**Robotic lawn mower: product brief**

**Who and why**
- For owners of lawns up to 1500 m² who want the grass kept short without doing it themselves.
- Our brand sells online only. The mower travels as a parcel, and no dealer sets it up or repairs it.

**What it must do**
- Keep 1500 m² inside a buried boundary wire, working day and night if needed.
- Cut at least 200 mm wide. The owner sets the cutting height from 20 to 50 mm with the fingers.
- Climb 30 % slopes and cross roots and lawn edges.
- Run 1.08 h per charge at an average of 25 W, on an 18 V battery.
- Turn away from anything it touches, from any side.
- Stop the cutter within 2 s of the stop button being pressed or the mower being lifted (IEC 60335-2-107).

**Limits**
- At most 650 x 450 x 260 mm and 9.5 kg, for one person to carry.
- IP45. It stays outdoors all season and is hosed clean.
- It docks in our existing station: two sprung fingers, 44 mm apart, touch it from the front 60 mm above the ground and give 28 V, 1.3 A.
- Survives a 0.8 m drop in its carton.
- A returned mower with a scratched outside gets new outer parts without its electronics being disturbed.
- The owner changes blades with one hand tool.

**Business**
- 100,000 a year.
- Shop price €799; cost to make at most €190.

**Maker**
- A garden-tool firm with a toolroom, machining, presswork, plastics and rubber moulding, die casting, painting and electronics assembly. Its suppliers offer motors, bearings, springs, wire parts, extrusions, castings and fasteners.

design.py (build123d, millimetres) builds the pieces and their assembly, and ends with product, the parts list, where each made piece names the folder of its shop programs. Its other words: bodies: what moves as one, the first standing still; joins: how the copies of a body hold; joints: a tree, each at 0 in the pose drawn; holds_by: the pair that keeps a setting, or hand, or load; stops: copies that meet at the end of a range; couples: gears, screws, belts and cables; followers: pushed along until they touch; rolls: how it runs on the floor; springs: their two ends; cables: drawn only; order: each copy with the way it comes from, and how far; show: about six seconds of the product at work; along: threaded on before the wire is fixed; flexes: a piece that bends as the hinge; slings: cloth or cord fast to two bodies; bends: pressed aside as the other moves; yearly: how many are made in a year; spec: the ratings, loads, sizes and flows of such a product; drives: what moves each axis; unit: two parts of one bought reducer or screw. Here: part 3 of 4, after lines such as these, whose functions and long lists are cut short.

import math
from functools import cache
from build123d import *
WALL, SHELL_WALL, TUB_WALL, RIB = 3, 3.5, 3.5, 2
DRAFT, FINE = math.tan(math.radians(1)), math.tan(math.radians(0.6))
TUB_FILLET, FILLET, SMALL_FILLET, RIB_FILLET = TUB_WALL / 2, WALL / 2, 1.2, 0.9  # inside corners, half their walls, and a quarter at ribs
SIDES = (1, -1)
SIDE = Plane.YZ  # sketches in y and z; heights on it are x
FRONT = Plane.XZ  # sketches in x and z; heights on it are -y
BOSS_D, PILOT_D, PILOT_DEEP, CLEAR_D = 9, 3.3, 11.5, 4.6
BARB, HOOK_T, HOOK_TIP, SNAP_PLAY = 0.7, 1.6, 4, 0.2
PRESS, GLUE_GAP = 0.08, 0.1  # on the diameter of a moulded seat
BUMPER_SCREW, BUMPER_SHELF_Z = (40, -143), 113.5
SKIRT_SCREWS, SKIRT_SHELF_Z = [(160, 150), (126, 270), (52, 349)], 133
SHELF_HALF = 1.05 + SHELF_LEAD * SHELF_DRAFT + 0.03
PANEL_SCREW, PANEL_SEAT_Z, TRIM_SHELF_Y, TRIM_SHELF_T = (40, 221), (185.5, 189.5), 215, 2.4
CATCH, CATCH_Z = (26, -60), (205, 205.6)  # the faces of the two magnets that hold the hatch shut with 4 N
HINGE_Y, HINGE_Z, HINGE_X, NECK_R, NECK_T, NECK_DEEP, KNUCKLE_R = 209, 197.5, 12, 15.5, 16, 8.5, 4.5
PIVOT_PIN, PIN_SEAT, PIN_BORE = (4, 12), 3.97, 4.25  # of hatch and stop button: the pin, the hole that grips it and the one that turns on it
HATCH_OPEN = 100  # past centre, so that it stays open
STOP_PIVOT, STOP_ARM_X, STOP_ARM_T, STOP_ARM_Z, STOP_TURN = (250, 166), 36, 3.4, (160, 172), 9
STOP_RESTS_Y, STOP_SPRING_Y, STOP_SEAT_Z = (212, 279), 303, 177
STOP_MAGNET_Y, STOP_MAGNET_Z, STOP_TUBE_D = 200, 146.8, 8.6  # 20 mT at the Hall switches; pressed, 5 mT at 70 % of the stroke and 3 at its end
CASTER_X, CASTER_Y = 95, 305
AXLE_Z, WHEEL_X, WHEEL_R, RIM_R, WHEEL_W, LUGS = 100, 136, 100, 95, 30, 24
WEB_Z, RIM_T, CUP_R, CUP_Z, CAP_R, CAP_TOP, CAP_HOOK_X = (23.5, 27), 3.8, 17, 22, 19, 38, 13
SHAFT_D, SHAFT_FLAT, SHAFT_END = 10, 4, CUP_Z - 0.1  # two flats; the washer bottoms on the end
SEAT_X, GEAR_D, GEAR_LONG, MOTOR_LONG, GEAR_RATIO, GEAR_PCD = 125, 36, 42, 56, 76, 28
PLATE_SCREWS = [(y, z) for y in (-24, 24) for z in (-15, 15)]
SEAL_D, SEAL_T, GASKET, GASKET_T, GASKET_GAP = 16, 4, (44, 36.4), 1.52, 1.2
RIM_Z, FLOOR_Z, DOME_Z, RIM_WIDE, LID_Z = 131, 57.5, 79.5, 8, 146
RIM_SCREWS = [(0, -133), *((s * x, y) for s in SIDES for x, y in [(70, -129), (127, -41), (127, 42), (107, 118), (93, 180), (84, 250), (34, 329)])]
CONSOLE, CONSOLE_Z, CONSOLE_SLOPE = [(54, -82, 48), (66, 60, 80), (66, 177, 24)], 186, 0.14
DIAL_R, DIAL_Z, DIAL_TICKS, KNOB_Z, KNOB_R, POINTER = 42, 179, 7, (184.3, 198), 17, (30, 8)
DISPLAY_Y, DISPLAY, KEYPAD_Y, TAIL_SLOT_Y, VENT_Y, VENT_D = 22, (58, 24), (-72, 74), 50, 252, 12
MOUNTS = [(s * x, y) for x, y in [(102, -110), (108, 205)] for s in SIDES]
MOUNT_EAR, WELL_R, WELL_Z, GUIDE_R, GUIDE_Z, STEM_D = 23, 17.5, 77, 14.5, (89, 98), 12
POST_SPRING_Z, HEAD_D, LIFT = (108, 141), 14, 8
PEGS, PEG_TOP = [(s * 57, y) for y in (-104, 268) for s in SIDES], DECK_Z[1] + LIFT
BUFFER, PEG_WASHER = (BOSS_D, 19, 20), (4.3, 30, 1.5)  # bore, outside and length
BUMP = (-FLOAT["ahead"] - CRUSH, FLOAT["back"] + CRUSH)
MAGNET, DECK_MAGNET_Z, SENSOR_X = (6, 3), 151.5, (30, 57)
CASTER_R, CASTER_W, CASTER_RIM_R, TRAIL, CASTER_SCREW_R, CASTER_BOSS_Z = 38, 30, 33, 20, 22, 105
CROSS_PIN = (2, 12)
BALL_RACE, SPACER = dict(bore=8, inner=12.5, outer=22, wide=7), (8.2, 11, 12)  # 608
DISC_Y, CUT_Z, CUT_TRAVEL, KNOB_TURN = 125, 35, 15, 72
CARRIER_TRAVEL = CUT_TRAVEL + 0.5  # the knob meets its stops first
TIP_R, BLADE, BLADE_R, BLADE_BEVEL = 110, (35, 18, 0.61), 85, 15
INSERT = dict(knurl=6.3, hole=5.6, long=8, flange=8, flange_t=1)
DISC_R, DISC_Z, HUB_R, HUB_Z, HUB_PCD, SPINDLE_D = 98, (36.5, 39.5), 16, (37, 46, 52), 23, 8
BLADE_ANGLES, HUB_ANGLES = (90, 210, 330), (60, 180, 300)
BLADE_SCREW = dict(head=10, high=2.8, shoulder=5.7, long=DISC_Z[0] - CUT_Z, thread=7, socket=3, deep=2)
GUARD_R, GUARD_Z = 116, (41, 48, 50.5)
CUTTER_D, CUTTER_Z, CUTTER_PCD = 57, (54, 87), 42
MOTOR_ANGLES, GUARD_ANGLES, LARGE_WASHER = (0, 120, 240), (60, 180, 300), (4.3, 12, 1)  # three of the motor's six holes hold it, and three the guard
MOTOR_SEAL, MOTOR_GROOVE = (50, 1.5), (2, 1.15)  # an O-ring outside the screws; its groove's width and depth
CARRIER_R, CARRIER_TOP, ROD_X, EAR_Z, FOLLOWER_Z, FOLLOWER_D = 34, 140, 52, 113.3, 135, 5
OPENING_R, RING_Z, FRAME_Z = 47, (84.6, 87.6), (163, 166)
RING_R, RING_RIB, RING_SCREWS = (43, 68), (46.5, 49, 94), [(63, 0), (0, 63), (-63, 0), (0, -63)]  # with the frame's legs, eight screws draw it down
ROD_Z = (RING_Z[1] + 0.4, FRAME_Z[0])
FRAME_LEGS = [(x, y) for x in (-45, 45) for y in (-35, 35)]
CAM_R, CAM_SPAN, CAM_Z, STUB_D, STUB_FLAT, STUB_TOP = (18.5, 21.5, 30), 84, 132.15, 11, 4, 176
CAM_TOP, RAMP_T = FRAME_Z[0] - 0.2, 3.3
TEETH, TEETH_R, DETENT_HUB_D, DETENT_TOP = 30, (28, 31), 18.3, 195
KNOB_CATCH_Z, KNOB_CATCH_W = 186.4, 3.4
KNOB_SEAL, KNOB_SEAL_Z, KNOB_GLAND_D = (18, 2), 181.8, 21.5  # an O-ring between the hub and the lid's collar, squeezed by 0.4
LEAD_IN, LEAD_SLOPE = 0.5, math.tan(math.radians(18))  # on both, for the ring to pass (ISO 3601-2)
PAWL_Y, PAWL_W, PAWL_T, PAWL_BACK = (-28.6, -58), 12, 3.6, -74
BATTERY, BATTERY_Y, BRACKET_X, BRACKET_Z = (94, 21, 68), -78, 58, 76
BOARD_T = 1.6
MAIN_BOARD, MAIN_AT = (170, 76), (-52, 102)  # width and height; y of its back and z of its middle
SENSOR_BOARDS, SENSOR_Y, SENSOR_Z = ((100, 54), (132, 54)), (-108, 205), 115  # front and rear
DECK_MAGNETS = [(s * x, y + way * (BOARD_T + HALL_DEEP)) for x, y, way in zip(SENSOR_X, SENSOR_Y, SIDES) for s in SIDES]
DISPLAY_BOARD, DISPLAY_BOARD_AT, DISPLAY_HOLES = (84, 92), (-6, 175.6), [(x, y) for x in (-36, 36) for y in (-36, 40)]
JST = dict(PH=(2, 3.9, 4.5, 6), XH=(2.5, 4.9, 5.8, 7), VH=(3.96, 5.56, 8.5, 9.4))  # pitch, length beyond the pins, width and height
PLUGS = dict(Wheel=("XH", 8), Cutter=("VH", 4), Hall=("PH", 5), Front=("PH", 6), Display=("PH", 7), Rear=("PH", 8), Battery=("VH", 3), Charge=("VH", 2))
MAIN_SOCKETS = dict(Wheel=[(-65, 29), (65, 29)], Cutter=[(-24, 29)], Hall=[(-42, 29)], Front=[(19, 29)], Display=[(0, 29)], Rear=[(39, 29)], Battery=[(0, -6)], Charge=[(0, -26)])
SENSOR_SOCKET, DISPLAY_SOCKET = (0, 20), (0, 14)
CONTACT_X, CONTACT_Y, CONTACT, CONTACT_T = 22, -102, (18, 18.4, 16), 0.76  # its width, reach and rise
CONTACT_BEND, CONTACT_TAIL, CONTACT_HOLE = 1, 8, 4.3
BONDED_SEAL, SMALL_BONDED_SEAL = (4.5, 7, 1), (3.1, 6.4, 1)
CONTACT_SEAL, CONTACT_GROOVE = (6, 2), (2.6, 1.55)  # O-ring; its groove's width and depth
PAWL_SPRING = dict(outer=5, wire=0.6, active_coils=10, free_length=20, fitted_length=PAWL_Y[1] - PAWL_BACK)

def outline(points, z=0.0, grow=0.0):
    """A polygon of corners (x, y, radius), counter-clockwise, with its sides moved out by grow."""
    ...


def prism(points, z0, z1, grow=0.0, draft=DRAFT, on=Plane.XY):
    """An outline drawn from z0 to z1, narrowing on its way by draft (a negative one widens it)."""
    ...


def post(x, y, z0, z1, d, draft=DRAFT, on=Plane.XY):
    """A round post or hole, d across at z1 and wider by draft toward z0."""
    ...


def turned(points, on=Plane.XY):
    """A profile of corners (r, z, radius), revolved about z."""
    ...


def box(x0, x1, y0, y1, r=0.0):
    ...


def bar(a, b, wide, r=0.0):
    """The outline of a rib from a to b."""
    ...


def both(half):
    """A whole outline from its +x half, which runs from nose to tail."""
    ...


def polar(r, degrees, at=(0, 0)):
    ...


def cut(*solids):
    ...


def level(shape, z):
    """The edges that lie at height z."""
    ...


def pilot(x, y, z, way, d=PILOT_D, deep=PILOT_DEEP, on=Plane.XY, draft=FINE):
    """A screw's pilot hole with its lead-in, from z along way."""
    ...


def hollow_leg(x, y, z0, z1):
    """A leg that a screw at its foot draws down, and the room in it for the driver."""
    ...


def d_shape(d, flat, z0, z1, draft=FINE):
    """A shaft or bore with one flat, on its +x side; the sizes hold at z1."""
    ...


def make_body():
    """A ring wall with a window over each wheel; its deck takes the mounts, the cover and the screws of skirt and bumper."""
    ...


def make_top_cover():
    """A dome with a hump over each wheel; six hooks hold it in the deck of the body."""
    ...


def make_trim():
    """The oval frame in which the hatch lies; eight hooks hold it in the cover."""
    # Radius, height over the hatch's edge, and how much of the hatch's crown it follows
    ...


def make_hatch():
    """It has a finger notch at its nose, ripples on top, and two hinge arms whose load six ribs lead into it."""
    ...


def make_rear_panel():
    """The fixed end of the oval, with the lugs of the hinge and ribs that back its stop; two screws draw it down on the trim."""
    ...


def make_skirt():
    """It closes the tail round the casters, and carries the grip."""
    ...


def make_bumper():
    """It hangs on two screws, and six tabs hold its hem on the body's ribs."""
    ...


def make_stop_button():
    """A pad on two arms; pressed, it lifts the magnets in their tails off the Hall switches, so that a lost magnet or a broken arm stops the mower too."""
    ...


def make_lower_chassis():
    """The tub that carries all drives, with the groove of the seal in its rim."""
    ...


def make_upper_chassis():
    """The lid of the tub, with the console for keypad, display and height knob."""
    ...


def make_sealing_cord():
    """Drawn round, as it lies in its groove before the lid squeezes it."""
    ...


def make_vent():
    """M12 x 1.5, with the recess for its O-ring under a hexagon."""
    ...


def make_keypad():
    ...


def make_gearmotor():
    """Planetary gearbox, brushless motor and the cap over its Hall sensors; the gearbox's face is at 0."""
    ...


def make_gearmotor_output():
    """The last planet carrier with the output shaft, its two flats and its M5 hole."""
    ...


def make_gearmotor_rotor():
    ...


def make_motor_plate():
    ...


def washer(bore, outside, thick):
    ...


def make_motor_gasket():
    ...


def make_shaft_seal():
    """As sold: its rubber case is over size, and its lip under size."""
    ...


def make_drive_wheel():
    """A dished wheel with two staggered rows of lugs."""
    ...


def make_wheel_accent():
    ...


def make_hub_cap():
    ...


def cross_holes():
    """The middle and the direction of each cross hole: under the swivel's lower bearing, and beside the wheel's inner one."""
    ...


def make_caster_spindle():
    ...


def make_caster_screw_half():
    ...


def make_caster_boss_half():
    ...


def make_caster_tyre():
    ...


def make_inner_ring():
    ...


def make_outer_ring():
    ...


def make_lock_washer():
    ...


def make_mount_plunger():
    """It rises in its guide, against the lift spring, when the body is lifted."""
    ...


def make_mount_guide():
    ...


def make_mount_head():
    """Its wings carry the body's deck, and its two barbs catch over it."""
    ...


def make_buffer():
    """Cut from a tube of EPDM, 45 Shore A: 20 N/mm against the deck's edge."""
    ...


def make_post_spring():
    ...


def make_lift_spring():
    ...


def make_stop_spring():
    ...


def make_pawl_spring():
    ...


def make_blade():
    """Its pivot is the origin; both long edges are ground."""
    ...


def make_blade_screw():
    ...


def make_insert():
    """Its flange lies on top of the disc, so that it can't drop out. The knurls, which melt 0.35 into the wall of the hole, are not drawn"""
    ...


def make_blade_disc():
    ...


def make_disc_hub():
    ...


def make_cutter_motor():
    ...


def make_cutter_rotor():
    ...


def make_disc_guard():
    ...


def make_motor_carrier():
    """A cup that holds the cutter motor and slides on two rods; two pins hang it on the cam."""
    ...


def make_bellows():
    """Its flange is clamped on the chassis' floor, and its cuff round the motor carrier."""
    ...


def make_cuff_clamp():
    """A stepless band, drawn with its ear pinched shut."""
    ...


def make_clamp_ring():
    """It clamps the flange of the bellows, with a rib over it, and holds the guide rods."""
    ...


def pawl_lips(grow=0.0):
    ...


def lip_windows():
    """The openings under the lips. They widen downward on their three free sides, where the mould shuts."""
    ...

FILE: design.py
def make_height_frame():
    """A table on four legs that bears the cam, the pawl and the tops of the guide rods."""
    z0, z1 = FRAME_Z
    legs = [hollow_leg(x, y, RING_Z[1], z1) for x, y in FRAME_LEGS]
    roof = z1 + PAWL_T + 0.3
    with BuildPart() as frame:
        add(prism(both([(14, PAWL_BACK - 4, 4), (22, -45, 8), (60, -45, 12), (60, 45, 12)]), z0, z1, 0, 0))
        add([leg for leg, _ in legs] + [post(s * ROD_X, 0, z0 + 1, CARRIER_TOP + CARRIER_TRAVEL + 0.1, 11) for s in SIDES])
        cut(*(room for _, rooms in legs for room in rooms), post(0, 0, z0 - 1, z1 + 1, STUB_D + 0.5, 0))
        cut(*(pilot(s * ROD_X, 0, CARRIER_TOP + CARRIER_TRAVEL + 0.1, 1, 6.1, z0 - CARRIER_TOP - CARRIER_TRAVEL + 0.2, draft=0) for s in SIDES))
        # The pawl's guide with its lips, and the seat of its spring
        add([prism(box(s * (PAWL_W / 2 + 0.2), s * (PAWL_W / 2 + 2.4), PAWL_Y[1] - 4, -35), z1 - 1, roof + 2, 0, 0) for s in SIDES])
        cut(*lip_windows())
        add([prism(lip, roof, roof + 2, 0, 0) for lip in pawl_lips()])
        add(prism(box(-4.8, 4.8, PAWL_BACK - 2.2, PAWL_BACK + 6), z1 - 1, z1 + 5.5, 0, 0) - prism(box(-2.7, 2.7, PAWL_BACK, PAWL_BACK + 7), z1, z1 + 6, 0, 0))
    return frame.part


def ramp_section(turn, a, r0, r1, top, bottom):
    """A section through the cam's axis, a degrees along the ramp round turn; top and bottom count from the ramp's face."""
    z = CAM_Z - a * CUT_TRAVEL / KNOB_TURN
    return Rot(0, 0, turn + a) * (Plane.XZ * outline(box(r0, r1, z + bottom, z + top)))


def ramp(turn, *section):
    return Solid.make_loft([ramp_section(turn, CAM_SPAN * k / 7, *section) for k in range(-7, 8)])


def under_ramps():
    """All under the cam's lower edge, which winds down along each ramp and climbs back between them."""
    section = (12, 70, -RAMP_T, -70)
    steps = [Solid.make_loft([ramp_section(turn, CAM_SPAN, *section), ramp_section(turn + 180, -CAM_SPAN, *section)], ruled=True) for turn in (90, 270)]
    return [ramp(turn, *section) for turn in (90, 270)] + steps


def make_height_cam():
    """A drum with two helical ramps."""
    inner, outer, rim = CAM_R
    low = CAM_Z - 26
    lean = (CAM_TOP - low) * 0.012
    with BuildPart() as cam:
        add(turned([(0, CAM_TOP - WALL), (inner, CAM_TOP - WALL, FILLET), (inner + lean, low), (outer + lean, low), (outer, CAM_TOP, FILLET + WALL), (0, CAM_TOP)]))
        add([ramp(turn, outer - 1, rim, 0, -RAMP_T - 1) for turn in (90, 270)])
        for tool in under_ramps():
            cut(tool)
        tracks = cam.faces().filter_by(GeomType.BSPLINE).filter_by(lambda f: f.normal_at().Z > 0.5)
        fillet(tracks.edges().filter_by(lambda e: e.length > rim and math.hypot(*tuple(e @ 0.5)[:2]) < outer + 1), SMALL_FILLET)
        add([post(0, 0, CAM_TOP - 1, FRAME_Z[1] - 0.1, STUB_D + 0.3, FINE), d_shape(STUB_D, STUB_FLAT, FRAME_Z[1] - 1, STUB_TOP)])
        cut(pilot(0, 0, STUB_TOP, -1, deep=14))
    return cam.part


def make_detent_wheel():
    """Its teeth keep the cutting height; its hub passes the lid and takes the knob. A cone with a rounded shoulder leads the greased O-ring onto its seat."""
    z0, (root, tip), seat, end = FRAME_Z[1], TEETH_R, DETENT_HUB_D / 2, KNOB_Z[0] + 0.3
    shoulder = end - LEAD_IN / LEAD_SLOPE
    hub = [(0, z0 + 1), (seat + (shoulder - z0 - 1) * FINE, z0 + 1), (seat, shoulder, 1), (seat - LEAD_IN, end), (0, end)]
    stub = d_shape(DETENT_HUB_D - 1, 7.6, KNOB_Z[0], DETENT_TOP).solid()
    with BuildPart() as wheel:
        add(prism([(*polar(tip + 0.3 if k % 2 else root, -90 + 180 * k / TEETH), 0.6 if k % 2 else 0) for k in range(2 * TEETH)], z0, z0 + PAWL_T, 0, 0))
        add([turned(hub), stub.chamfer(LEAD_IN / LEAD_SLOPE, LEAD_IN, level(stub, DETENT_TOP))])
        r, z = (DETENT_HUB_D - 1) / 2, KNOB_CATCH_Z
        add(prism([(-r - 0.55, z), (1 - r, z), (1 - r, z + 3), (-r, z + 3), (-r - 0.55, z + 0.6)], -KNOB_CATCH_W / 2, KNOB_CATCH_W / 2, 0, 0, FRONT))  # the knob's barb
        cut(d_shape(STUB_D + 0.1, STUB_FLAT + 0.05, z0 - 1, STUB_TOP), post(0, 0, z0 - 1, z0 + 0.3, STUB_D + 0.8, 0))
        cut(post(0, 0, DETENT_TOP + 1, STUB_TOP + WALL, 11.4, FINE), post(0, 0, STUB_TOP - 1, STUB_TOP + 4, CLEAR_D, 0))
    return wheel.part


def make_pawl():
    (nose, back), w, z0 = PAWL_Y, PAWL_W / 2, FRAME_Z[1]
    with BuildPart() as pawl:
        add(prism([(-w, back), (-1.3, back), (-1.3, back - 6, 0.6), (1.3, back - 6, 0.6), (1.3, back), (w, back), (w, -35), (4.6, -34), (0, nose + 0.45, 1), (-4.6, -34), (-w, -35)], z0, z0 + PAWL_T, 0, 0))
        cut(prism(box(-2, 2, back - 7, back), z0 - 1, z0 + 1.4, 0, 0))
    return pawl.part


def knob_window(x):
    half = KNOB_CATCH_W / 2 + 0.3
    return prism(box(-half, half, KNOB_CATCH_Z - SNAP_PLAY, KNOB_CATCH_Z + 3.2), -7.5, x, 0, 0, SIDE)


def make_height_knob():
    """A tongue of its sleeve catches the hub's barb; a window in its side lets a blade free it."""
    (z0, z1), (reach, wide) = KNOB_Z, POINTER
    with BuildPart() as knob:
        add([turned([(0, z0), (KNOB_R, z0), (KNOB_R, z0 + 2), (KNOB_R - 0.8, z1, 2), (0, z1)]), prism(box(-wide / 2, wide / 2, -reach, 0, 3), z0, z1 - 3, 0, FINE)])
        cut(post(0, 0, z0 - 1, DETENT_TOP, 2 * KNOB_R - 6, 0.05) - post(0, 0, DETENT_TOP + 1, z0 - 2, DETENT_HUB_D + 2.4, FINE), prism(box(-1.7, 1.7, -reach + 2.3, -KNOB_R - 1, 1), z0 - 1, z1 - 5.5))
        cut(d_shape(DETENT_HUB_D - 0.9, 7.65, z0 - 1, DETENT_TOP), post(0, 0, z0 - 1, z0 + 0.4, DETENT_HUB_D + 0.4, 0))
        cut(*(prism(box(-12, -5, s * 3.8, s * 5.4), DETENT_TOP, z0 - 1, 0, -FINE) for s in SIDES), knob_window(-KNOB_R - 1))
    return knob.part


# Supply and electronics


def make_battery():
    """Five 18650 cells side by side, with their protection board, in a wrap."""
    with BuildPart() as pack:
        with BuildSketch():
            RectangleRounded(BATTERY[0], BATTERY[1], 8)
        extrude(amount=BATTERY[2])
        fillet(pack.edges().filter_by(Plane.XY), FILLET)
    return pack.part


def make_battery_bracket():
    z0 = FLOOR_Z + TUB_WALL + BATTERY[2]
    legs = [hollow_leg(s * BRACKET_X, 0, BRACKET_Z, z0 + 2.5) for s in SIDES]
    with BuildPart() as bracket:
        add(prism(box(-BRACKET_X - 9, BRACKET_X + 9, -13, 13, 9), z0, z0 + 2.5, 0, 0))
        add([leg for leg, _ in legs] + [prism(bar((-36, s * 11.8), (36, s * 11.8), RIB), z0 + 1, z0 - 8, 0, FINE) for s in SIDES])
        cut(*(room for _, rooms in legs for room in rooms), *(prism(box(s * 4, s * 36, -5, 5, 4), z0 - 1, z0 + 4, 0, 0) for s in SIDES))
    return bracket.part


def make_charging_contact():
    """Its screw's hole is the origin; the leg that the station touches rises in front of the chassis' wall."""
    (wide, reach, rise), t, r = CONTACT, CONTACT_T, CONTACT_BEND
    with BuildPart() as contact:
        add(prism([(-reach, -t, r + t), (CONTACT_TAIL, -t), (CONTACT_TAIL, 0), (t - reach, 0, r), (t - reach, rise), (-reach, rise)], -wide / 2, wide / 2, 0, 0, SIDE))
        Hole(CONTACT_HOLE / 2)
    return contact.part


def make_ring_terminal():
    with BuildPart() as terminal:
        add([post(0, 0, 0, 0.8, 8, 0), prism(box(0, 8, -2, 2), 0, 0.8, 0, 0), prism(box(7, 15, -2, 2), 0, 4, 0, 0)])
        Hole(2.15)
    return terminal.part


def board(size, holes=(), hole_d=3.2):
    with BuildPart() as pcb:
        with BuildSketch():
            RectangleRounded(*size, 2)
            if holes:
                with Locations(*holes):
                    Circle(hole_d / 2, mode=Mode.SUBTRACT)
        extrude(amount=BOARD_T)
    return pcb.part


def make_main_board():
    pitch, heavy = JST["VH"][0], [(*MAIN_SOCKETS[name][0], ways) for name, (kind, ways) in PLUGS.items() if kind == "VH"]
    return board(MAIN_BOARD, [(x + pitch * (k - (ways - 1) / 2), y) for x, y, ways in heavy for k in range(ways)], 1.7)


def make_front_sensor_board():
    return board(SENSOR_BOARDS[0])


def make_rear_sensor_board():
    return board(SENSOR_BOARDS[1])


def make_display_board():
    return board(DISPLAY_BOARD, DISPLAY_HOLES)


def make_display():
    """With the foam tape on its back, 0.5 thick."""
    with BuildPart() as display:
        Box(DISPLAY[0] + 4, DISPLAY[1] + 6, 6.5, align=(Align.CENTER, Align.CENTER, Align.MIN))
    return display.part


def socket_size(name):
    """Length, width and height."""
    kind, ways = PLUGS[name]
    pitch, ends, wide, high = JST[kind]
    return pitch * (ways - 1) + ends, wide, high


@cache
def make_socket(name):
    long, wide, high = socket_size(name)
    with BuildPart() as part:
        Box(long, wide, high, align=(Align.CENTER, Align.CENTER, Align.MIN))
        cut(prism(box(0.8 - long / 2, long / 2 - 0.8, 0.8 - wide / 2, wide / 2 - 0.8), 2, high, 0, 0), prism(box(-1, 1, 0, wide), 2, high, 0, 0))
    return part.part


@cache
def make_plug(name):
    long, wide, high = socket_size(name)
    with BuildPart() as part:
        add([prism(box(0.8 - long / 2, long / 2 - 0.8, 0.8 - wide / 2, wide / 2 - 0.8), 2, high + 2.8, 0.02, 0), prism(box(-0.9, 0.9, 0, wide / 2), 2, high + 2.8, 0, 0)])
    return part.part


# Standard parts


def screw(d, long, head, high, point=0.0):
    with BuildPart() as part:
        tip = [(0.1 * d, -long), (d / 2, point - long)] if point else [(0.39 * d, -long), (d / 2, 0.12 * d - long)]
        add(turned([(0, -long), *tip, (d / 2, 0), (head / 2, 0), (head / 2, high * (0.55 if point else 0.3)), (head * 0.3, high), (0, high)]))
        with BuildSketch(Plane.XY.offset(high)):
            RegularPolygon(0.31 * d, 6, major_radius=False)
        extrude(amount=-0.6 * high, mode=Mode.SUBTRACT)
    return part.part


def tapping_screw(d, long):
    return screw(d, long, 1.9 * d, 0.83 * d, 0.8 * d)


def button_screw(d, long):
    return screw(d, long, 1.9 * d, 0.55 * d)


def dowel(d, long):
    with BuildPart() as pin:
        add(turned([(0, 0), (d / 2 - 0.3, 0), (d / 2, 0.6), (d / 2, long - 0.6), (d / 2 - 0.3, long), (0, long)]))
    return pin.part


def o_ring(bore, cord):
    with BuildPart() as seal:
        Torus((bore + cord) / 2, cord / 2)
    return seal.part

def nut(d, flats, high, collar=0.0):
    with BuildPart() as part:
        with BuildSketch():
            RegularPolygon(flats / 2, 6, major_radius=False)
        extrude(amount=high - collar)
        if collar:
            add(post(0, 0, high - collar, high, flats - 0.4, 0))
        Hole(d / 2)
    return part.part


def make_magnet():
    with BuildPart() as magnet:
        Cylinder(MAGNET[0] / 2, MAGNET[1], align=(Align.CENTER, Align.CENTER, Align.MIN))
    return magnet.part


# Where the copies stand


def frame(at, x_dir, z_dir):
    return Location(Plane(at, x_dir=x_dir, z_dir=z_dir))


def axle(x, y, z, side):
    """Its z points along the axle toward side."""
    return frame((x, y, z), (0, side, 0), (side, 0, 0))


def upward(x, y, z):
    """The place of a screw that is driven from below."""
    return Pos(x, y, z) * Rot(180, 0, 0)


THIRDS, QUARTERS = (0, 120, 240), (45, 135, 225, 315)
MODULE = Pos(0, DISC_Y, 0)
SEATS = [axle(s * SEAT_X, 0, AXLE_Z, s) for s in SIDES]
WHEELS = [axle(s * WHEEL_X, 0, AXLE_Z, s) for s in SIDES]
CASTERS = [Pos(s * CASTER_X, CASTER_Y, 0) for s in SIDES]
CASTER_SIDES = [caster * axle(0, TRAIL, CASTER_R, s) for caster in CASTERS for s in SIDES]
RACES = [caster * Pos(0, 0, z) for caster in CASTERS for z in (CASTER_BOSS_Z, RIM_Z - BALL_RACE["wide"])] + [side * Pos(0, 0, CASTER_W / 2 - 9) for side in CASTER_SIDES]
LOCKS = [caster * Pos(0, 0, RIM_Z) for caster in CASTERS] + [side * Pos(0, 0, CASTER_W / 2 - 2) for side in CASTER_SIDES[1::2]]
CROSS_PINS = [caster * Location(Plane(at - way * (CROSS_PIN[1] / 2), z_dir=way)) for at, way in cross_holes() for caster in CASTERS]
BLADES = [MODULE * Rot(0, 0, a) * Pos(BLADE_R, 0, CUT_Z) for a in BLADE_ANGLES]
MAIN = frame((0, *MAIN_AT), (-1, 0, 0), (0, 1, 0))
SENSORS = [frame((0, y, SENSOR_Z), (-s, 0, 0), (0, s, 0)) for y, s in zip(SENSOR_Y, SIDES)]
PANEL = frame((0, *DISPLAY_BOARD_AT), (1, 0, 0), (0, 0, -1))
PORTS = {name: [MAIN * Pos(*at, BOARD_T) for at in places] for name, places in MAIN_SOCKETS.items()}
PORTS["Front"].append(SENSORS[0] * Pos(*SENSOR_SOCKET, BOARD_T))
PORTS["Rear"].append(SENSORS[1] * Pos(*SENSOR_SOCKET, BOARD_T))
PORTS["Display"].append(PANEL * Pos(*DISPLAY_SOCKET, BOARD_T))
STOP_MAGNETS = [(s * STOP_ARM_X, STOP_MAGNET_Y, STOP_MAGNET_Z) for s in SIDES]
PAWL_AXIS_Z = FRAME_Z[1] + PAWL_SPRING["outer"] / 2

if __name__ == "__main__":
    long_screw, screw_42, screw_29, m4x10, m4x12 = tapping_screw(4.2, 16), tapping_screw(4.2, 13), tapping_screw(2.9, 9.5), button_screw(4, 10), button_screw(4, 12)
    gearmotor, output, rotor, plate, gasket, lip_seal = make_gearmotor(), make_gearmotor_output(), make_gearmotor_rotor(), make_motor_plate(), make_motor_gasket(), make_shaft_seal()
    accent, cap, wheel_washer, wheel_screw, gearbox_screw = make_wheel_accent(), make_hub_cap(), washer(5.3, 15, 1.2), button_screw(5, 12), button_screw(3, 8)
    spindle, boss_half, screw_half, tyre, long_screw_29 = make_caster_spindle(), make_caster_boss_half(), make_caster_screw_half(), make_caster_tyre(), tapping_screw(2.9, 13)
    inner_ring, outer_ring, spacer, lock_washer, cross_pin = make_inner_ring(), make_outer_ring(), washer(*SPACER), make_lock_washer(), dowel(CROSS_PIN[0] + PRESS, CROSS_PIN[1])
    plunger, guide, head, lift_spring, post_spring, magnet = make_mount_plunger(), make_mount_guide(), make_mount_head(), make_lift_spring(), make_post_spring(), make_magnet()
    blade, blade_screw, insert, rod, follower = make_blade(), make_blade_screw(), make_insert(), dowel(6, 75), dowel(FOLLOWER_D, 18)
    contact, terminal, wave_washer, contact_nut = make_charging_contact(), make_ring_terminal(), washer(4.3, 9, 0.5), nut(4, 7, 5, 1.8)
    contact_seal, bonded_seal, small_seal = o_ring(*CONTACT_SEAL), washer(*BONDED_SEAL), washer(*SMALL_BONDED_SEAL)
    pivot_pin, buffer, peg_washer, large_washer = dowel(*PIVOT_PIN), make_buffer(), washer(*PEG_WASHER), washer(*LARGE_WASHER)
    assembly = Compound(children=[
        Pos() * make_lower_chassis(),  # Lower chassis-1
        Pos() * make_sealing_cord(),  # Sealing cord-1
        Pos() * make_upper_chassis(),  # Upper chassis-1
        *[Pos(x, y, RIM_Z + WALL) * screw_42 for x, y in RIM_SCREWS],  # Rim screw
        Pos(0, VENT_Y, LID_Z) * make_vent(),  # Vent-1
        Pos(0, VENT_Y, LID_Z + 0.57) * o_ring(VENT_D, 1.5),  # Vent seal-1
        upward(0, VENT_Y, LID_Z - TUB_WALL) * nut(VENT_D, 17, 5),  # Vent nut-1
        Pos(0, 0, CONSOLE_Z) * make_keypad(),  # Keypad-1
        Pos() * make_body(),  # Body-1
        Pos() * make_top_cover(),  # Top cover-1
        Pos() * make_trim(),  # Trim-1
        Pos() * make_hatch(),  # Hatch-1
        Pos() * make_rear_panel(),  # Rear panel-1
        *[axle(s * (HINGE_X + NECK_T - 7.6), HINGE_Y, HINGE_Z, s) * pivot_pin for s in SIDES],  # Hinge pin
        *[upward(s * PANEL_SCREW[0], PANEL_SCREW[1], PANEL_SEAT_Z[0]) * long_screw_29 for s in SIDES],  # Panel screw
        *[Pos(*CATCH, z) * magnet for z in (CATCH_Z[0] - MAGNET[1], CATCH_Z[1])],  # Catch magnet
        Pos() * make_skirt(),  # Skirt-1
        *[upward(s * x, y, SKIRT_SHELF_Z - SHELF_HALF) * screw_42 for x, y in SKIRT_SCREWS for s in SIDES],  # Skirt screw
        Pos() * make_bumper(),  # Bumper-1
        *[upward(s * BUMPER_SCREW[0], BUMPER_SCREW[1], BUMPER_SHELF_Z - SHELF_HALF) * screw_42 for s in SIDES],  # Bumper screw
        *[Pos(*at, DECK_MAGNET_Z) * magnet for at in DECK_MAGNETS],  # Body magnet
        Pos() * make_stop_button(),  # Stop button-1
        *[Pos(*at) * magnet for at in STOP_MAGNETS],  # Stop magnet
        *[axle(s * (STOP_ARM_X - 6), *STOP_PIVOT, s) * pivot_pin for s in SIDES],  # Stop pin
        Pos(0, STOP_SPRING_Y, LID_Z) * make_stop_spring(),  # Stop spring-1
        *[Pos(*at) * plunger for at in MOUNTS],  # Mount plunger
        *[Pos(*at, WELL_Z + WALL) * lift_spring for at in MOUNTS],  # Lift spring
        *[Pos(*at) * guide for at in MOUNTS],  # Mount guide
        *[Pos(x, y + s * MOUNT_EAR, RIM_Z + WALL) * screw_42 for x, y in MOUNTS for s in SIDES],  # Guide screw
        *[Pos(*at, POST_SPRING_Z[0]) * post_spring for at in MOUNTS],  # Post spring
        *[Pos(*at) * head for at in MOUNTS],  # Mount head
        *[Pos(*at, LID_Z) * buffer for at in PEGS],  # Buffer
        *[Pos(*at, PEG_TOP) * peg_washer for at in PEGS],  # Peg washer
        *[Pos(*at, PEG_TOP + PEG_WASHER[2]) * screw_42 for at in PEGS],  # Peg screw
        *[seat * gearmotor for seat in SEATS],  # Gearmotor
        *[seat * output for seat in SEATS],  # Gearmotor output
        *[seat * rotor for seat in SEATS],  # Gearmotor rotor
        *[seat * plate for seat in SEATS],  # Motor plate
        *[seat * Pos(0, 0, -(GASKET_T + GASKET_GAP) / 2) * gasket for seat in SEATS],  # Motor gasket
        *[seat * Pos(0, 0, 3) * lip_seal for seat in SEATS],  # Shaft seal
        *[seat * Pos(*polar(GEAR_PCD / 2, a), WALL) * small_seal for seat in SEATS for a in QUARTERS],  # Gearbox washer
        *[seat * Pos(*polar(GEAR_PCD / 2, a), WALL + SMALL_BONDED_SEAL[2]) * gearbox_screw for seat in SEATS for a in QUARTERS],  # Gearbox screw
        *[seat * Pos(*at, WALL) * screw_42 for seat in SEATS for at in PLATE_SCREWS],  # Plate screw
        *[wheel * make_drive_wheel() for wheel in WHEELS],  # Drive wheel
        *[wheel * Rot(0, 0, a) * accent for wheel in WHEELS for a in THIRDS],  # Wheel accent
        *[wheel * Pos(0, 0, CUP_Z) * wheel_washer for wheel in WHEELS],  # Wheel washer
        *[wheel * Pos(0, 0, CUP_Z + 1.2) * wheel_screw for wheel in WHEELS],  # Wheel screw
        *[wheel * Rot(0, 0, 90) * cap for wheel in WHEELS],  # Hub cap
        *[caster * spindle for caster in CASTERS],  # Caster spindle
        *[side * boss_half for side in CASTER_SIDES[::2]],  # Caster boss half
        *[side * screw_half for side in CASTER_SIDES[1::2]],  # Caster screw half
        *[side * tyre for side in CASTER_SIDES[::2]],  # Caster tyre
        *[side * Pos(*polar(CASTER_SCREW_R, 90 + a), WALL) * long_screw_29 for side in CASTER_SIDES[1::2] for a in THIRDS],  # Caster screw
        *[race * inner_ring for race in RACES],  # Inner ring
        *[race * outer_ring for race in RACES],  # Outer ring
        *[race * Pos(0, 0, -SPACER[2]) * spacer for race in RACES[1::2]],  # Bearing spacer
        *[lock * lock_washer for lock in LOCKS],  # Lock washer
        *[at * cross_pin for at in CROSS_PINS],  # Cross pin
        MODULE * make_bellows(),  # Bellows-1
        MODULE * make_clamp_ring(),  # Clamp ring-1
        *[MODULE * Pos(*at, RING_Z[1]) * screw_42 for at in RING_SCREWS],  # Ring screw
        MODULE * Pos(0, 0, GUARD_Z[2] + 1) * make_cuff_clamp(),  # Cuff clamp-1
        *[MODULE * Pos(s * ROD_X, 0, ROD_Z[0]) * rod for s in SIDES],  # Guide rod
        MODULE * make_height_frame(),  # Height frame-1
        *[MODULE * Pos(x, y, RING_Z[1] + WALL) * long_screw for x, y in FRAME_LEGS],  # Frame screw
        MODULE * make_height_cam(),  # Height cam-1
        MODULE * make_detent_wheel(),  # Detent wheel-1
        MODULE * Pos(0, 0, STUB_TOP + WALL) * bonded_seal,  # Cam washer-1
        MODULE * Pos(0, 0, STUB_TOP + WALL + BONDED_SEAL[2]) * screw_42,  # Cam screw-1
        MODULE * Pos(0, 0, KNOB_SEAL_Z) * o_ring(*KNOB_SEAL),  # Knob seal-1
        MODULE * make_height_knob(),  # Height knob-1
        MODULE * make_pawl(),  # Pawl-1
        MODULE * frame((0, PAWL_BACK, PAWL_AXIS_Z), (1, 0, 0), (0, 1, 0)) * make_pawl_spring(),  # Pawl spring-1
        MODULE * make_motor_carrier(),  # Motor carrier-1
        *[MODULE * frame((0, s * 23.5, FOLLOWER_Z), (1, 0, 0), (0, s, 0)) * follower for s in SIDES],  # Follower pin
        MODULE * Pos(0, 0, CUTTER_Z[0] - MOTOR_GROOVE[1] / 2) * o_ring(*MOTOR_SEAL),  # Motor seal-1
        MODULE * make_cutter_motor(),  # Cutter motor-1
        MODULE * make_cutter_rotor(),  # Cutter rotor-1
        MODULE * make_disc_guard(),  # Disc guard-1
        *[MODULE * upward(*polar(CUTTER_PCD / 2, a), GUARD_Z[2]) * large_washer for a in MOTOR_ANGLES],  # Motor washer
        *[MODULE * upward(*polar(CUTTER_PCD / 2, a), GUARD_Z[2] - LARGE_WASHER[2]) * m4x10 for a in MOTOR_ANGLES],  # Motor screw
        *[MODULE * upward(*polar(CUTTER_PCD / 2, a), GUARD_Z[1]) * large_washer for a in GUARD_ANGLES],  # Guard washer
        *[MODULE * upward(*polar(CUTTER_PCD / 2, a), GUARD_Z[1] - LARGE_WASHER[2]) * m4x12 for a in GUARD_ANGLES],  # Guard screw
        MODULE * make_disc_hub(),  # Disc hub-1
        MODULE * upward(0, 0, HUB_Z[0]) * large_washer,  # Hub washer-1
        MODULE * upward(0, 0, HUB_Z[0] - LARGE_WASHER[2]) * m4x10,  # Hub screw-1
        MODULE * make_blade_disc(),  # Blade disc-1
        *[MODULE * upward(*polar(HUB_PCD / 2, a), DISC_Z[0]) * m4x10 for a in HUB_ANGLES],  # Disc screw
        *[at * Pos(0, 0, DISC_Z[0] - CUT_Z) * insert for at in BLADES],  # Insert
        *[at * blade for at in BLADES],  # Blade
        *[at * upward(0, 0, 0) * blade_screw for at in BLADES],  # Blade screw
        Pos(0, BATTERY_Y, FLOOR_Z + TUB_WALL) * make_battery(),  # Battery-1
        Pos(0, BATTERY_Y, 0) * make_battery_bracket(),  # Battery bracket-1
        *[Pos(s * BRACKET_X, BATTERY_Y, BRACKET_Z + WALL) * screw_42 for s in SIDES],  # Bracket screw
        *[Pos(s * CONTACT_X, CONTACT_Y, FLOOR_Z) * contact for s in SIDES],  # Charging contact
        *[Pos(s * CONTACT_X, CONTACT_Y, FLOOR_Z + CONTACT_GROOVE[1] / 2) * contact_seal for s in SIDES],  # Contact seal
        *[upward(s * CONTACT_X, CONTACT_Y, FLOOR_Z - CONTACT_T) * bonded_seal for s in SIDES],  # Sealing washer
        *[upward(s * CONTACT_X, CONTACT_Y, FLOOR_Z - CONTACT_T - BONDED_SEAL[2]) * m4x12 for s in SIDES],  # Contact screw
        *[Pos(s * CONTACT_X, CONTACT_Y, FLOOR_Z + TUB_WALL) * Rot(0, 0, 90 - 90 * s) * terminal for s in SIDES],  # Ring terminal
        *[Pos(s * CONTACT_X, CONTACT_Y, FLOOR_Z + TUB_WALL + 0.8) * wave_washer for s in SIDES],  # Wave washer
        *[Pos(s * CONTACT_X, CONTACT_Y, FLOOR_Z + TUB_WALL + 1.3) * contact_nut for s in SIDES],  # Contact nut
        MAIN * make_main_board(),  # Main board-1
        SENSORS[0] * make_front_sensor_board(),  # Front sensor board-1
        SENSORS[1] * make_rear_sensor_board(),  # Rear sensor board-1
        PANEL * make_display_board(),  # Display board-1
        *[PANEL * Pos(*at, BOARD_T) * screw_29 for at in DISPLAY_HOLES],  # Board screw
        Pos(0, DISPLAY_Y, DISPLAY_BOARD_AT[1]) * make_display(),  # Display-1
        *[port * make_socket("Wheel") for port in PORTS["Wheel"]],  # Wheel socket
        *[port * make_plug("Wheel") for port in PORTS["Wheel"]],  # Wheel plug
        *[port * make_socket("Cutter") for port in PORTS["Cutter"]],  # Cutter socket
        *[port * make_plug("Cutter") for port in PORTS["Cutter"]],  # Cutter plug
        *[port * make_socket("Hall") for port in PORTS["Hall"]],  # Hall socket
        *[port * make_plug("Hall") for port in PORTS["Hall"]],  # Hall plug
        *[port * make_socket("Front") for port in PORTS["Front"]],  # Front socket
        *[port * make_plug("Front") for port in PORTS["Front"]],  # Front plug
        *[port * make_socket("Display") for port in PORTS["Display"]],  # Display socket
        *[port * make_plug("Display") for port in PORTS["Display"]],  # Display plug
        *[port * make_socket("Rear") for port in PORTS["Rear"]],  # Rear socket
        *[port * make_plug("Rear") for port in PORTS["Rear"]],  # Rear plug
        *[port * make_socket("Battery") for port in PORTS["Battery"]],  # Battery socket
        *[port * make_plug("Battery") for port in PORTS["Battery"]],  # Battery plug
        *[port * make_socket("Charge") for port in PORTS["Charge"]],  # Charge socket
        *[port * make_plug("Charge") for port in PORTS["Charge"]],  # Charge plug
    ])


def copies(name, *numbers):
    """Copies by their numbers; one number n gives 1 to n."""
    return [f"{name}-{n}" for n in (range(1, numbers[0] + 1) if len(numbers) == 1 else numbers)]


def made(name, material, finish, **more):
    return {name: {"folder": name.lower().replace(" ", "_"), "material": material, "finish": finish, **more}}


def tapped(d, pitch, places, z0, z1):
    return [{"male": False, "d": d, "pitch": pitch, "from": [*at, z0], "to": [*at, z1]} for at in places]


def put(names, way=None, travel=120, **more):
    return {"put": names if isinstance(names, list) else [names], **({"from": way, "travel": travel} if way else {}), **more}


UP, DOWN, AHEAD, BEHIND, LEFT, RIGHT = [0, 0, 1], [0, 0, -1], [0, -1, 0], [0, 1, 0], [1, 0, 0], [-1, 0, 0]
BLACK, CHASSIS_GREY, TURQUOISE, ORANGE, WHITE = "#19191b plastic", "#3b3b3d plastic", "#12b3c9 plastic", "#f0562d plastic", "#ecebe6 plastic"
GEARMOTOR = "brushless motor 36 mm 18 V 12 W with Hall sensors and planetary gearbox, three stages 76:1, two output ball bearings, 1.9 N m, leads from its end"
CUTTER = "brushless motor 57 mm 18 V 30 W, 2500 rpm, 1.3 ohm, with Hall sensors, two sealed ball bearings and keyed shaft"
STAINLESS = {"finish": "stainless steel", "material": "stainless steel 304"}
PINS = {**dict.fromkeys(("Hinge pin", "Stop pin"), ("pin 4 x 12 with a knurled end", 1.2)), "Follower pin": ("pin 5 x 18 with a knurled end", 2.8), "Cross pin": ("spring pin ISO 8752 2 x 12", 0.2)}
HANDS = ("left", "right")

# Each wire's diameter, colour and place in its bundle
MOTOR_CORES = [(1.6, "blue", 3.8), (1.6, "yellow", 2), (1.6, "orange", 0.2), (3, "grey", -2.4)]  # three phases, and the five-core lead of the Hall sensors
CUTTER_CORES, HALL_CORES = [(2, "blue", 2.4), (2, "yellow", 0), (2, "orange", -2.4)], [(3, "grey", 0)]
BOARD_CORES = [(1.3, "red", 2.6), (1.3, "black", 1.1), (2.8, "grey", -1.3)]  # 3.3 V, ground, and the signal lead
BATTERY_CORES = [(2.2, "red", 4), (1.3, "white", 0), (2.2, "black", -4)]  # plus, thermistor, minus


def on_main(half):
    """The sockets or the plugs of the main board."""
    return [copy for name, places in MAIN_SOCKETS.items() for copy in copies(f"{name} {half}", len(places))]


def wheel_drive_steps(n, out):
    """Builds gearmotor n aside with its plate, and fits it from out."""
    four, inward = range(4 * n - 3, 4 * n + 1), [-v for v in out]
    return [
        {"group": f"drive {n}", "steps": [put([f"Gearmotor-{n}", f"Gearmotor output-{n}", f"Gearmotor rotor-{n}"]), put(f"Motor plate-{n}", out, 50), *(put(copies(f"Gearbox {name}", *four), out, 40) for name in ("washer", "screw")), put(f"Shaft seal-{n}", out, 40), put(f"Motor gasket-{n}", inward, 110)]},
        put(f"@drive {n}", out, 130),
        put(copies("Plate screw", *four), out, 40),
    ]


def wheel_steps(n, out):
    return [
        {"group": f"wheel {n}", "steps": [put(f"Drive wheel-{n}"), put(copies("Wheel accent", *range(3 * n - 2, 3 * n + 1)), out, 20)]},
        *(put(name, out, 40) for name in (f"@wheel {n}", f"Wheel washer-{n}", f"Wheel screw-{n}", f"Hub cap-{n}")),
    ]


def caster_steps(n):
    """Bearings 2n - 1 and 2n carry the swivel of caster n, 2n + 3 and 2n + 4 its wheel. The swivel's washer is pressed before the wheel goes on, with an anvil under the spindle's bend."""
    race = lambda k: [f"Inner ring-{k}", f"Outer ring-{k}"]
    wheel = [put(f"Caster boss half-{n}"), put(f"Caster tyre-{n}", RIGHT, 40), put(f"Caster screw half-{n}", RIGHT, 30), put(copies("Caster screw", *range(3 * n - 2, 3 * n + 1)), RIGHT, 30), put(race(2 * n + 3), LEFT, 20), put(f"Bearing spacer-{n + 2}", RIGHT, 30), put(race(2 * n + 4), RIGHT, 20)]
    return [
        put(race(2 * n - 1), DOWN, 60),
        put(f"Bearing spacer-{n}", UP, 80),
        put(race(2 * n), UP, 70),
        {"group": f"spindle {n}", "steps": [put(f"Caster spindle-{n}"), put(f"Cross pin-{n}", RIGHT, 20), put(f"Cross pin-{n + 2}", BEHIND, 20)]},
        put(f"@spindle {n}", DOWN, 110),
        put(f"Lock washer-{n}", UP, 70),
        {"group": f"caster wheel {n}", "steps": wheel},
        put(f"@caster wheel {n}", RIGHT, 45),
        put(f"Lock washer-{n + 2}", RIGHT, 20),
    ]


def leads(cores, *points):
    """Wires side by side through points (x, y, z), each with its direction, to a plug whose ways run along x. They lie on the chassis unless a body is named first."""
    points = [p if isinstance(p[0], str) else ("chassis", *p) for p in points]
    ways, sides = [Vector(*way).normalized() for _, _, way in points], [Vector(1, 0, 0)]
    for way, after in zip(ways[-2::-1], ways[::-1]):
        sides.insert(0, sides[0] - (way + after) * (sides[0].dot(way) / (1 + way.dot(after))))
    return [{"d": d, "finish": f"{colour} plastic", "through": [[body, list(Vector(*at) + side * across), way] for (body, at, way), side in zip(points, sides)]} for d, colour, across in cores]


def plug_end(name, k=0, across=0):
    return list((PORTS[name][k] * Pos(across, 0, socket_size(name)[2] + 2.8)).position)


def motor_leads(s, k):
    """They leave the motor's end along its axis, and so follow their plug through the chassis' seat."""
    end, z = SEAT_X - GEAR_LONG - MOTOR_LONG, AXLE_Z + 7
    return leads(MOTOR_CORES, ([s * end, 0, z], [-s, 0, 0]), ([s * (end - 12), 0, z + 12], UP), ([s * end, 0, RIM_Z], [s, 0, 0]), ([s * 46, 0, RIM_Z], [s, 0, 0]), ([s * 65, -19, RIM_Z], AHEAD), (plug_end("Wheel", k), AHEAD))


def cutter_lead(cores, name, x):
    """It leaves the carrier's window at x."""
    end = plug_end(name)
    return leads(cores, ("carrier", [x, DISC_Y - 18, CUTTER_Z[1] - 2], [0, -0.6, 0.8]), ("carrier", [x, DISC_Y - 34, 104], [0, -0.6, 0.8]), ([x + 4, 55, 144], [0.15, -1, 0.3]), ([end[0] - 6, 8, 146], [0.3, -1, -0.15]), ([end[0], -24, 132], [0, -1, -0.15]), (end, AHEAD))


def charge_lead(s):
    z = FLOOR_Z + TUB_WALL + 1.4
    points = [([s * (CONTACT_X + 15), CONTACT_Y, z + 0.6], [s, 0, 0]), ([s * 69, -80, z], BEHIND), ([s * 56, -56, z], [-s * 0.6, 0.8, 0]), ([s * 36, -40, z + 1], [-s, 0.2, 0.1]), ([s * 14, -26, 70], [-s * 0.8, 0.5, 0.3])]
    return leads([(1.6, "red" if s > 0 else "black", 0)], *points, (plug_end("Charge", 0, -2 * s), AHEAD))


product = {
    "name": "Robotic lawn mower",
    "yearly": 100000,
    "pieces": {
        **made("Body", "ASA", "#47484c plastic"),
        **made("Top cover", "ASA", "#a6a7ab plastic"),
        **made("Trim", "ASA", TURQUOISE),
        **made("Hatch", "ASA", "#131315 plastic"),
        **made("Rear panel", "ASA", "#131315 plastic"),
        **made("Skirt", "PP", BLACK),
        **made("Bumper", "PP", "#303134 plastic"),
        **made("Stop button", "ASA", ORANGE),
        **made("Lower chassis", "PP-GF30", CHASSIS_GREY),
        **made("Upper chassis", "PC-ABS", CHASSIS_GREY),
        **made("Mount plunger", "acetal (POM)", WHITE),
        **made("Mount guide", "PA6", BLACK),
        **made("Mount head", "acetal (POM)", WHITE),
        **made("Buffer", "rubber EPDM", "black rubber"),
        **made("Lift spring", "stainless steel 304", "stainless steel"),
        **made("Stop spring", "stainless steel 304", "stainless steel"),
        **made("Pawl spring", "stainless steel 304", "stainless steel"),
        **made("Post spring", "stainless steel 304", "stainless steel"),
        **made("Motor plate", "PA6-GF30", BLACK),
        **made("Motor gasket", "rubber EPDM", "black rubber"),
        **made("Drive wheel", "PP-GF30", BLACK),
        **made("Wheel accent", "ASA", TURQUOISE, set=True),
        **made("Hub cap", "ASA", "#262628 plastic"),
        **made("Caster spindle", "stainless steel 304", "stainless steel"),
        **made("Caster boss half", "PP-GF30", BLACK),
        **made("Caster screw half", "PP-GF30", BLACK),
        **made("Caster tyre", "TPE", "black rubber"),
        **made("Bellows", "rubber EPDM", "black rubber"),
        **made("Clamp ring", "PP-GF30", BLACK),
        **made("Height frame", "PP-GF30", BLACK),
        **made("Height cam", "acetal (POM)", WHITE),
        **made("Detent wheel", "PA6", BLACK),
        **made("Pawl", "acetal (POM)", WHITE),
        **made("Height knob", "ASA", ORANGE),
        **made("Motor carrier", "PP-GF30", BLACK),
        **made("Disc guard", "PP", BLACK),
        **made("Disc hub", "aluminium 6061-T6", "aluminium", threads=tapped(4, 0.7, [polar(HUB_PCD / 2, a) for a in HUB_ANGLES], DISC_Z[1], HUB_Z[1])),
        **made("Blade disc", "PA6-GF30", "#2a2a2c plastic"),
        **made("Blade", "stainless steel 420", "stainless steel"),
        **made("Blade screw", "cold-heading steel C10C", "zinc steel", threads=[{"male": True, "d": 4, "pitch": 0.7, "from": [0, 0, -BLADE_SCREW["long"]], "to": [0, 0, -BLADE_SCREW["long"] - BLADE_SCREW["thread"]]}]),
        **made("Battery bracket", "PP", BLACK),
        **made("Charging contact", "stainless steel 304", "stainless steel"),
        **made("Main board", "FR4", "green"),
        **made("Front sensor board", "FR4", "green"),
        **made("Rear sensor board", "FR4", "green"),
        **made("Display board", "FR4", "green"),
        "Gearmotor": {"bought": GEARMOTOR, "finish": "steel", "material": "steel", "grams": 390, "threads": tapped(3, 0.5, [polar(GEAR_PCD / 2, a) for a in QUARTERS], 0, -8)},
        "Gearmotor output": {"bought": GEARMOTOR, "finish": "steel", "material": "steel", "grams": 80, "threads": tapped(5, 0.8, [(0, 0)], WHEEL_X + SHAFT_END - SEAT_X, WHEEL_X + SHAFT_END - 14 - SEAT_X)},
        "Gearmotor rotor": {"bought": GEARMOTOR, "finish": "steel", "material": "steel", "grams": 80},
        "Cutter motor": {"bought": CUTTER, "finish": "zinc steel", "material": "steel", "grams": 350, "threads": tapped(4, 0.7, [polar(CUTTER_PCD / 2, a) for a in MOTOR_ANGLES + GUARD_ANGLES], CUTTER_Z[0], CUTTER_Z[0] + 8)},
        "Cutter rotor": {"bought": CUTTER, "finish": "steel", "material": "steel", "grams": 100, "threads": tapped(4, 0.7, [(0, 0)], HUB_Z[0] + 0.3, HUB_Z[0] + 11.3)},
        "Battery": {"bought": "lithium-ion battery pack 18 V 2.1 Ah, five 18650 cells, with protection board and thermistor", "finish": "#1f63c4 plastic", "grams": 290},
        "Keypad": {"bought": "membrane keypad, eight keys in a matrix and an on/off key, with display window and adhesive back", "finish": "#8d9093 plastic", "material": "PET", "grams": 12},
        "Display": {"bought": "graphic LCD module 2.1 inch, 3.3 V 0.1 W", "finish": "#6f7c78 plastic", "material": "glass", "grams": 16},
        "Vent": {"bought": "screw-in membrane vent M12 x 1.5, IP67", "finish": BLACK, "material": "PA6", "grams": 3, "threads": [{"male": True, "d": VENT_D, "pitch": 1.5, "from": [0, 0, 0], "to": [0, 0, -10]}]},
        "Vent nut": {"bought": "lock nut M12 x 1.5 for cable glands", "finish": BLACK, "material": "PA6", "grams": 1, "threads": tapped(VENT_D, 1.5, [(0, 0)], 0, 5)},
        "Vent seal": {"bought": "ORING 12x1.5"},
        "Sealing cord": {"bought": "EPDM foam sealing cord 4 mm", "finish": "black rubber", "material": "foam", "grams": 8},
        "Shaft seal": {"bought": "shaft seal 10 x 16 x 4 NBR", "finish": "black rubber", "material": "rubber NBR", "grams": 1},
        "Knob seal": {"bought": "ORING 18x2"},
        "Motor seal": {"bought": "ORING 50x1.5"},
        "Contact seal": {"bought": "ORING 6x2"},
        **{name: {"bought": "sealed ball bearing 608-2RS, 8 x 22 x 7", "finish": "steel", "material": "steel", "grams": grams} for name, grams in (("Inner ring", 4), ("Outer ring", 8))},
        "Bearing spacer": {"bought": "spacer sleeve 8.2 x 11 x 12", "finish": "zinc steel", "material": "steel", "grams": 4},
        "Lock washer": {"bought": "push-on lock washer for an 8 mm shaft", "finish": "stainless steel", "material": "stainless spring steel 301", "grams": 0.6},
        "Insert": {"bought": "flanged knurled brass heat-set insert M4, 6.3 x 9, for a hole of 5.6", "finish": "brass", "material": "brass", "grams": 1.4, "threads": tapped(4, 0.7, [(0, 0)], 0, INSERT["long"] + INSERT["flange_t"])},
        "Cuff clamp": {"bought": "stepless ear clamp 72 x 5, stainless", **STAINLESS, "grams": 6},
        "Peg washer": {"bought": "fender washer 4.3 x 30 x 1.5", **STAINLESS, "grams": 8},
        "Wheel washer": {"bought": "large washer ISO 7093 M5", **STAINLESS, "grams": 1.5},
        **{f"{name} washer": {"bought": "large washer ISO 7093 M4", **STAINLESS, "grams": 0.8} for name in ("Hub", "Motor", "Guard")},
        "Ring terminal": {"bought": "crimp ring terminal M4", "finish": "tin", "material": "copper", "grams": 1},
        **{name: {"bought": f"{kind}, stainless", **STAINLESS, "grams": grams} for name, (kind, grams) in PINS.items()},
        **{f"{name} washer": {"bought": "bonded seal 4.5 x 7 x 1, stainless ring with NBR lip", **STAINLESS, "grams": 0.2} for name in ("Sealing", "Cam")},
        "Gearbox washer": {"bought": "bonded seal 3.1 x 6.4 x 1, stainless ring with NBR lip", **STAINLESS, "grams": 0.2},
        "Wave washer": {"bought": "DIN137 M4"},
        "Contact nut": {"bought": "ISO10511 M4"},
        "Guide rod": {"bought": "ISO2338 6x75"},
        **{name: {"bought": "MAGNET 6x3"} for name in ("Body magnet", "Stop magnet", "Catch magnet")},
        **{f"{name} screw": {"bought": "TAPPING 4.2x13"} for name in ("Rim", "Skirt", "Bumper", "Guide", "Peg", "Plate", "Ring", "Cam", "Bracket")},
        "Board screw": {"bought": "TAPPING 2.9x9.5"},
        "Frame screw": {"bought": "TAPPING 4.2x16"},
        **{f"{name} screw": {"bought": "TAPPING 2.9x13"} for name in ("Caster", "Panel")},
        # These, and the blade screws, have a locking patch on the thread, which is not drawn
        **{f"{name} screw": {"bought": f"ISO7380 {size}", **STAINLESS} for name, size in {"Hub": "M4x10", "Disc": "M4x10", "Contact": "M4x12", "Motor": "M4x10", "Guard": "M4x12", "Gearbox": "M3x8", "Wheel": "M5x12"}.items()},
        **{f"{name} {half}": {"bought": f"JST {kind} {ways}-way {half}", "finish": WHITE, "material": "PA6", "grams": 1} for name, (kind, ways) in PLUGS.items() for half in ("socket", "plug")},
    },
    "bodies": {
        "chassis": ["Lower chassis-1"],
        "posts": copies("Mount plunger", 4) + copies("Post spring", 4),
        "shell": ["Body-1", "Top cover-1", "Trim-1", "Rear panel-1", "Skirt-1", "Bumper-1", *copies("Mount head", 4), *copies("Hinge pin", 2), *copies("Skirt screw", 6), *copies("Bumper screw", 2), *copies("Panel screw", 2), *copies("Body magnet", 4), "Catch magnet-1"],
        "hatch": ["Hatch-1", "Catch magnet-2"],
        "stop button": ["Stop button-1", *copies("Stop magnet", 2)],
        "knob": ["Height knob-1", "Detent wheel-1", "Height cam-1", "Cam washer-1", "Cam screw-1"],
        "pawl": ["Pawl-1"],
        "carrier": ["Motor carrier-1", "Bellows-1", "Cuff clamp-1", "Cutter motor-1", "Motor seal-1", "Disc guard-1", *copies("Follower pin", 2), *(copy for name in ("Motor washer", "Motor screw", "Guard washer", "Guard screw") for copy in copies(name, 3))],
        "disc": ["Cutter rotor-1", "Disc hub-1", "Hub washer-1", "Hub screw-1", "Blade disc-1", *copies("Disc screw", 3), *copies("Insert", 3), *copies("Blade screw", 3)],
        **{f"blade {n}": [f"Blade-{n}"] for n in (1, 2, 3)},
        **{f"{hand} wheel": [f"{name}-{n}" for name in ("Drive wheel", "Gearmotor output", "Wheel washer", "Wheel screw", "Hub cap")] + copies("Wheel accent", *range(3 * n - 2, 3 * n + 1)) for n, hand in enumerate(HANDS, 1)},
        **{f"{hand} rotor": [f"Gearmotor rotor-{n}"] for n, hand in enumerate(HANDS, 1)},
        **{f"{hand} caster": [f"Caster spindle-{n}", *copies("Inner ring", 2 * n - 1, 2 * n, 2 * n + 3, 2 * n + 4), *(f"{name}-{k}" for name in ("Bearing spacer", "Lock washer", "Cross pin") for k in (n, n + 2))] for n, hand in enumerate(HANDS, 1)},
        **{f"{hand} caster wheel": [f"Caster {name}-{n}" for name in ("boss half", "screw half", "tyre")] + copies("Outer ring", 2 * n + 3, 2 * n + 4) + copies("Caster screw", *range(3 * n - 2, 3 * n + 1)) for n, hand in enumerate(HANDS, 1)},
    },
    "joins": [
        ["Keypad-1", "Upper chassis-1", "glue"],
        ["Display-1", "Display board-1", "glue"],  # on foam tape, with its seven pins soldered
        ["Top cover-1", "Body-1", "snap"],
        ["Trim-1", "Top cover-1", "snap"],
        ["Cuff clamp-1", "Bellows-1", "clamp"],
        ["Height knob-1", "Detent wheel-1", "snap"],
        *([head, "Body-1", "snap"] for head in copies("Mount head", 4)),
        # Each post spring is pressed on the spigots of its plunger and of its head; only the one that flexes is listed on its head
        *([f"Post spring-{n}", f"Mount plunger-{n}", "press"] for n in range(1, 5)),
        ["Post spring-1", "Mount head-1", "press"],
        *([f"{name}-{n}", into, "press"] for name, into in {"Hinge pin": "Rear panel-1", "Stop pin": "Upper chassis-1", "Guide rod": "Clamp ring-1", "Follower pin": "Motor carrier-1"}.items() for n in (1, 2)),
        *([magnet, into, "glue"] for name, count, into in (("Body", 4, "Body-1"), ("Stop", 2, "Stop button-1")) for magnet in copies(f"{name} magnet", count)),
        ["Catch magnet-1", "Trim-1", "glue"],
        ["Catch magnet-2", "Hatch-1", "glue"],
        *([insert, "Blade disc-1", "press"] for insert in copies("Insert", 3)),  # pressed in hot from above
        *([f"Shaft seal-{n}", f"Motor plate-{n}", "press"] for n in (1, 2)),
        *([f"Hub cap-{n}", f"Drive wheel-{n}", "snap"] for n in (1, 2)),
        *([f"Wheel accent-{k}", f"Drive wheel-{(k + 2) // 3}", "stake"] for k in range(1, 7)),
        *([f"Outer ring-{k}", "Lower chassis-1", "press"] for k in range(1, 5)),
        *([f"Outer ring-{k}", f"Caster {'boss' if k % 2 else 'screw'} half-{(k - 3) // 2}", "press"] for k in range(5, 9)),
        *([f"{name}-{k}", f"Caster spindle-{n}", "press"] for name in ("Lock washer", "Cross pin") for n in (1, 2) for k in (n, n + 2)),
        *([socket, "Main board-1", "solder"] for socket in on_main("socket")),
        *([f"{name} socket-2", f"{board} board-1", "solder"] for name, board in (("Front", "Front sensor"), ("Rear", "Rear sensor"), ("Display", "Display"))),
        *([f"{name} plug-{k + 1}", f"{name} socket-{k + 1}", "press"] for name, ports in PORTS.items() for k in range(len(ports))),  # they latch, and come crimped on their wires
    ],

    "joints": [
        *({"name": f"{hand} wheel", "type": "hinge", "on": "chassis", "moves": f"{hand} wheel", "at": [s * WHEEL_X, 0, AXLE_Z], "axis": LEFT} for hand, s in zip(HANDS, SIDES)),
        *({"name": f"{hand} rotor", "type": "hinge", "on": "chassis", "moves": f"{hand} rotor", "at": [s * (SEAT_X - GEAR_LONG), 0, AXLE_Z], "axis": LEFT} for hand, s in zip(HANDS, SIDES)),
        *({"name": f"{hand} swivel", "type": "hinge", "on": "chassis", "moves": f"{hand} caster", "at": [s * CASTER_X, CASTER_Y, CASTER_BOSS_Z], "axis": UP} for hand, s in zip(HANDS, SIDES)),
        *({"name": f"{hand} caster wheel", "type": "hinge", "on": f"{hand} caster", "moves": f"{hand} caster wheel", "at": [s * CASTER_X, CASTER_Y + TRAIL, CASTER_R], "axis": LEFT} for hand, s in zip(HANDS, SIDES)),
        {"name": "knob", "type": "hinge", "on": "chassis", "moves": "knob", "at": [0, DISC_Y, FRAME_Z[1]], "axis": UP, "range": [-KNOB_TURN, KNOB_TURN], "holds_by": ["Pawl-1", "Detent wheel-1"]},
        {"name": "pawl", "type": "slide", "on": "chassis", "moves": "pawl", "at": [0, DISC_Y + PAWL_Y[1], FRAME_Z[1]], "axis": BEHIND, "range": [-3, 0.2]},
        {"name": "cutting height", "type": "slide", "on": "chassis", "moves": "carrier", "at": [0, DISC_Y, FOLLOWER_Z], "axis": UP, "range": [-CARRIER_TRAVEL, CARRIER_TRAVEL]},
        {"name": "disc", "type": "hinge", "on": "carrier", "moves": "disc", "at": [0, DISC_Y, CUTTER_Z[0]], "axis": UP},
        *({"name": f"blade {n}", "type": "hinge", "on": "disc", "moves": f"blade {n}", "at": list(at.position), "axis": UP} for n, at in enumerate(BLADES, 1)),
        # The four plungers rise each by itself, and the body floats sideways as well as lengthwise, on springs that bend in an S
        {"name": "lift", "type": "slide", "on": "chassis", "moves": "posts", "at": [*MOUNTS[0], GUIDE_Z[1]], "axis": UP, "range": [0, LIFT]},
        {"name": "collision", "type": "slide", "on": "posts", "moves": "shell", "at": [*MOUNTS[0], sum(POST_SPRING_Z) / 2], "axis": BEHIND, "range": list(BUMP), "flexes": "Post spring-1"},
        {"name": "hatch", "type": "hinge", "on": "shell", "moves": "hatch", "at": [0, HINGE_Y, HINGE_Z], "axis": RIGHT, "range": [0, HATCH_OPEN], "holds_by": "hand"},
        {"name": "stop", "type": "hinge", "on": "chassis", "moves": "stop button", "at": [0, *STOP_PIVOT], "axis": RIGHT, "range": [0, STOP_TURN]},
    ],
    "stops": [
        {"joint": "hatch", "at": 0, "between": ["Hatch-1", "Trim-1"]},
        {"joint": "hatch", "at": HATCH_OPEN, "between": ["Hatch-1", "Rear panel-1"]},
        *({"joint": "stop", "at": at, "between": ["Stop button-1", "Upper chassis-1"]} for at in (0, STOP_TURN)),
        *({"joint": "knob", "at": s * KNOB_TURN, "between": ["Height knob-1", "Upper chassis-1"]} for s in SIDES),
        {"joint": "cutting height", "at": -CARRIER_TRAVEL, "between": ["Motor carrier-1", "Clamp ring-1"]},
        {"joint": "cutting height", "at": CARRIER_TRAVEL, "between": ["Motor carrier-1", "Height frame-1"]},
        {"joint": "lift", "at": 0, "between": ["Mount plunger-1", "Lower chassis-1"]},
        {"joint": "lift", "at": LIFT, "between": ["Body-1", "Peg washer-1"]},
        *({"joint": "collision", "at": at, "between": ["Body-1", "Buffer-1"]} for at in BUMP),
    ],
    "bends": [[buffer, "Body-1"] for buffer in copies("Buffer", 4)],
    "couples": [{"follows": f"{hand} rotor", "drive": f"{hand} wheel", "ratio": GEAR_RATIO, "between": [f"Gearmotor rotor-{n}", f"Gearmotor output-{n}"], "unit": True} for n, hand in enumerate(HANDS, 1)],
    "followers": [
        {"joint": "cutting height", "between": ["Follower pin-1", "Height cam-1"], "toward": -1},
        {"joint": "pawl", "between": ["Pawl-1", "Detent wheel-1"], "toward": 1},
    ],
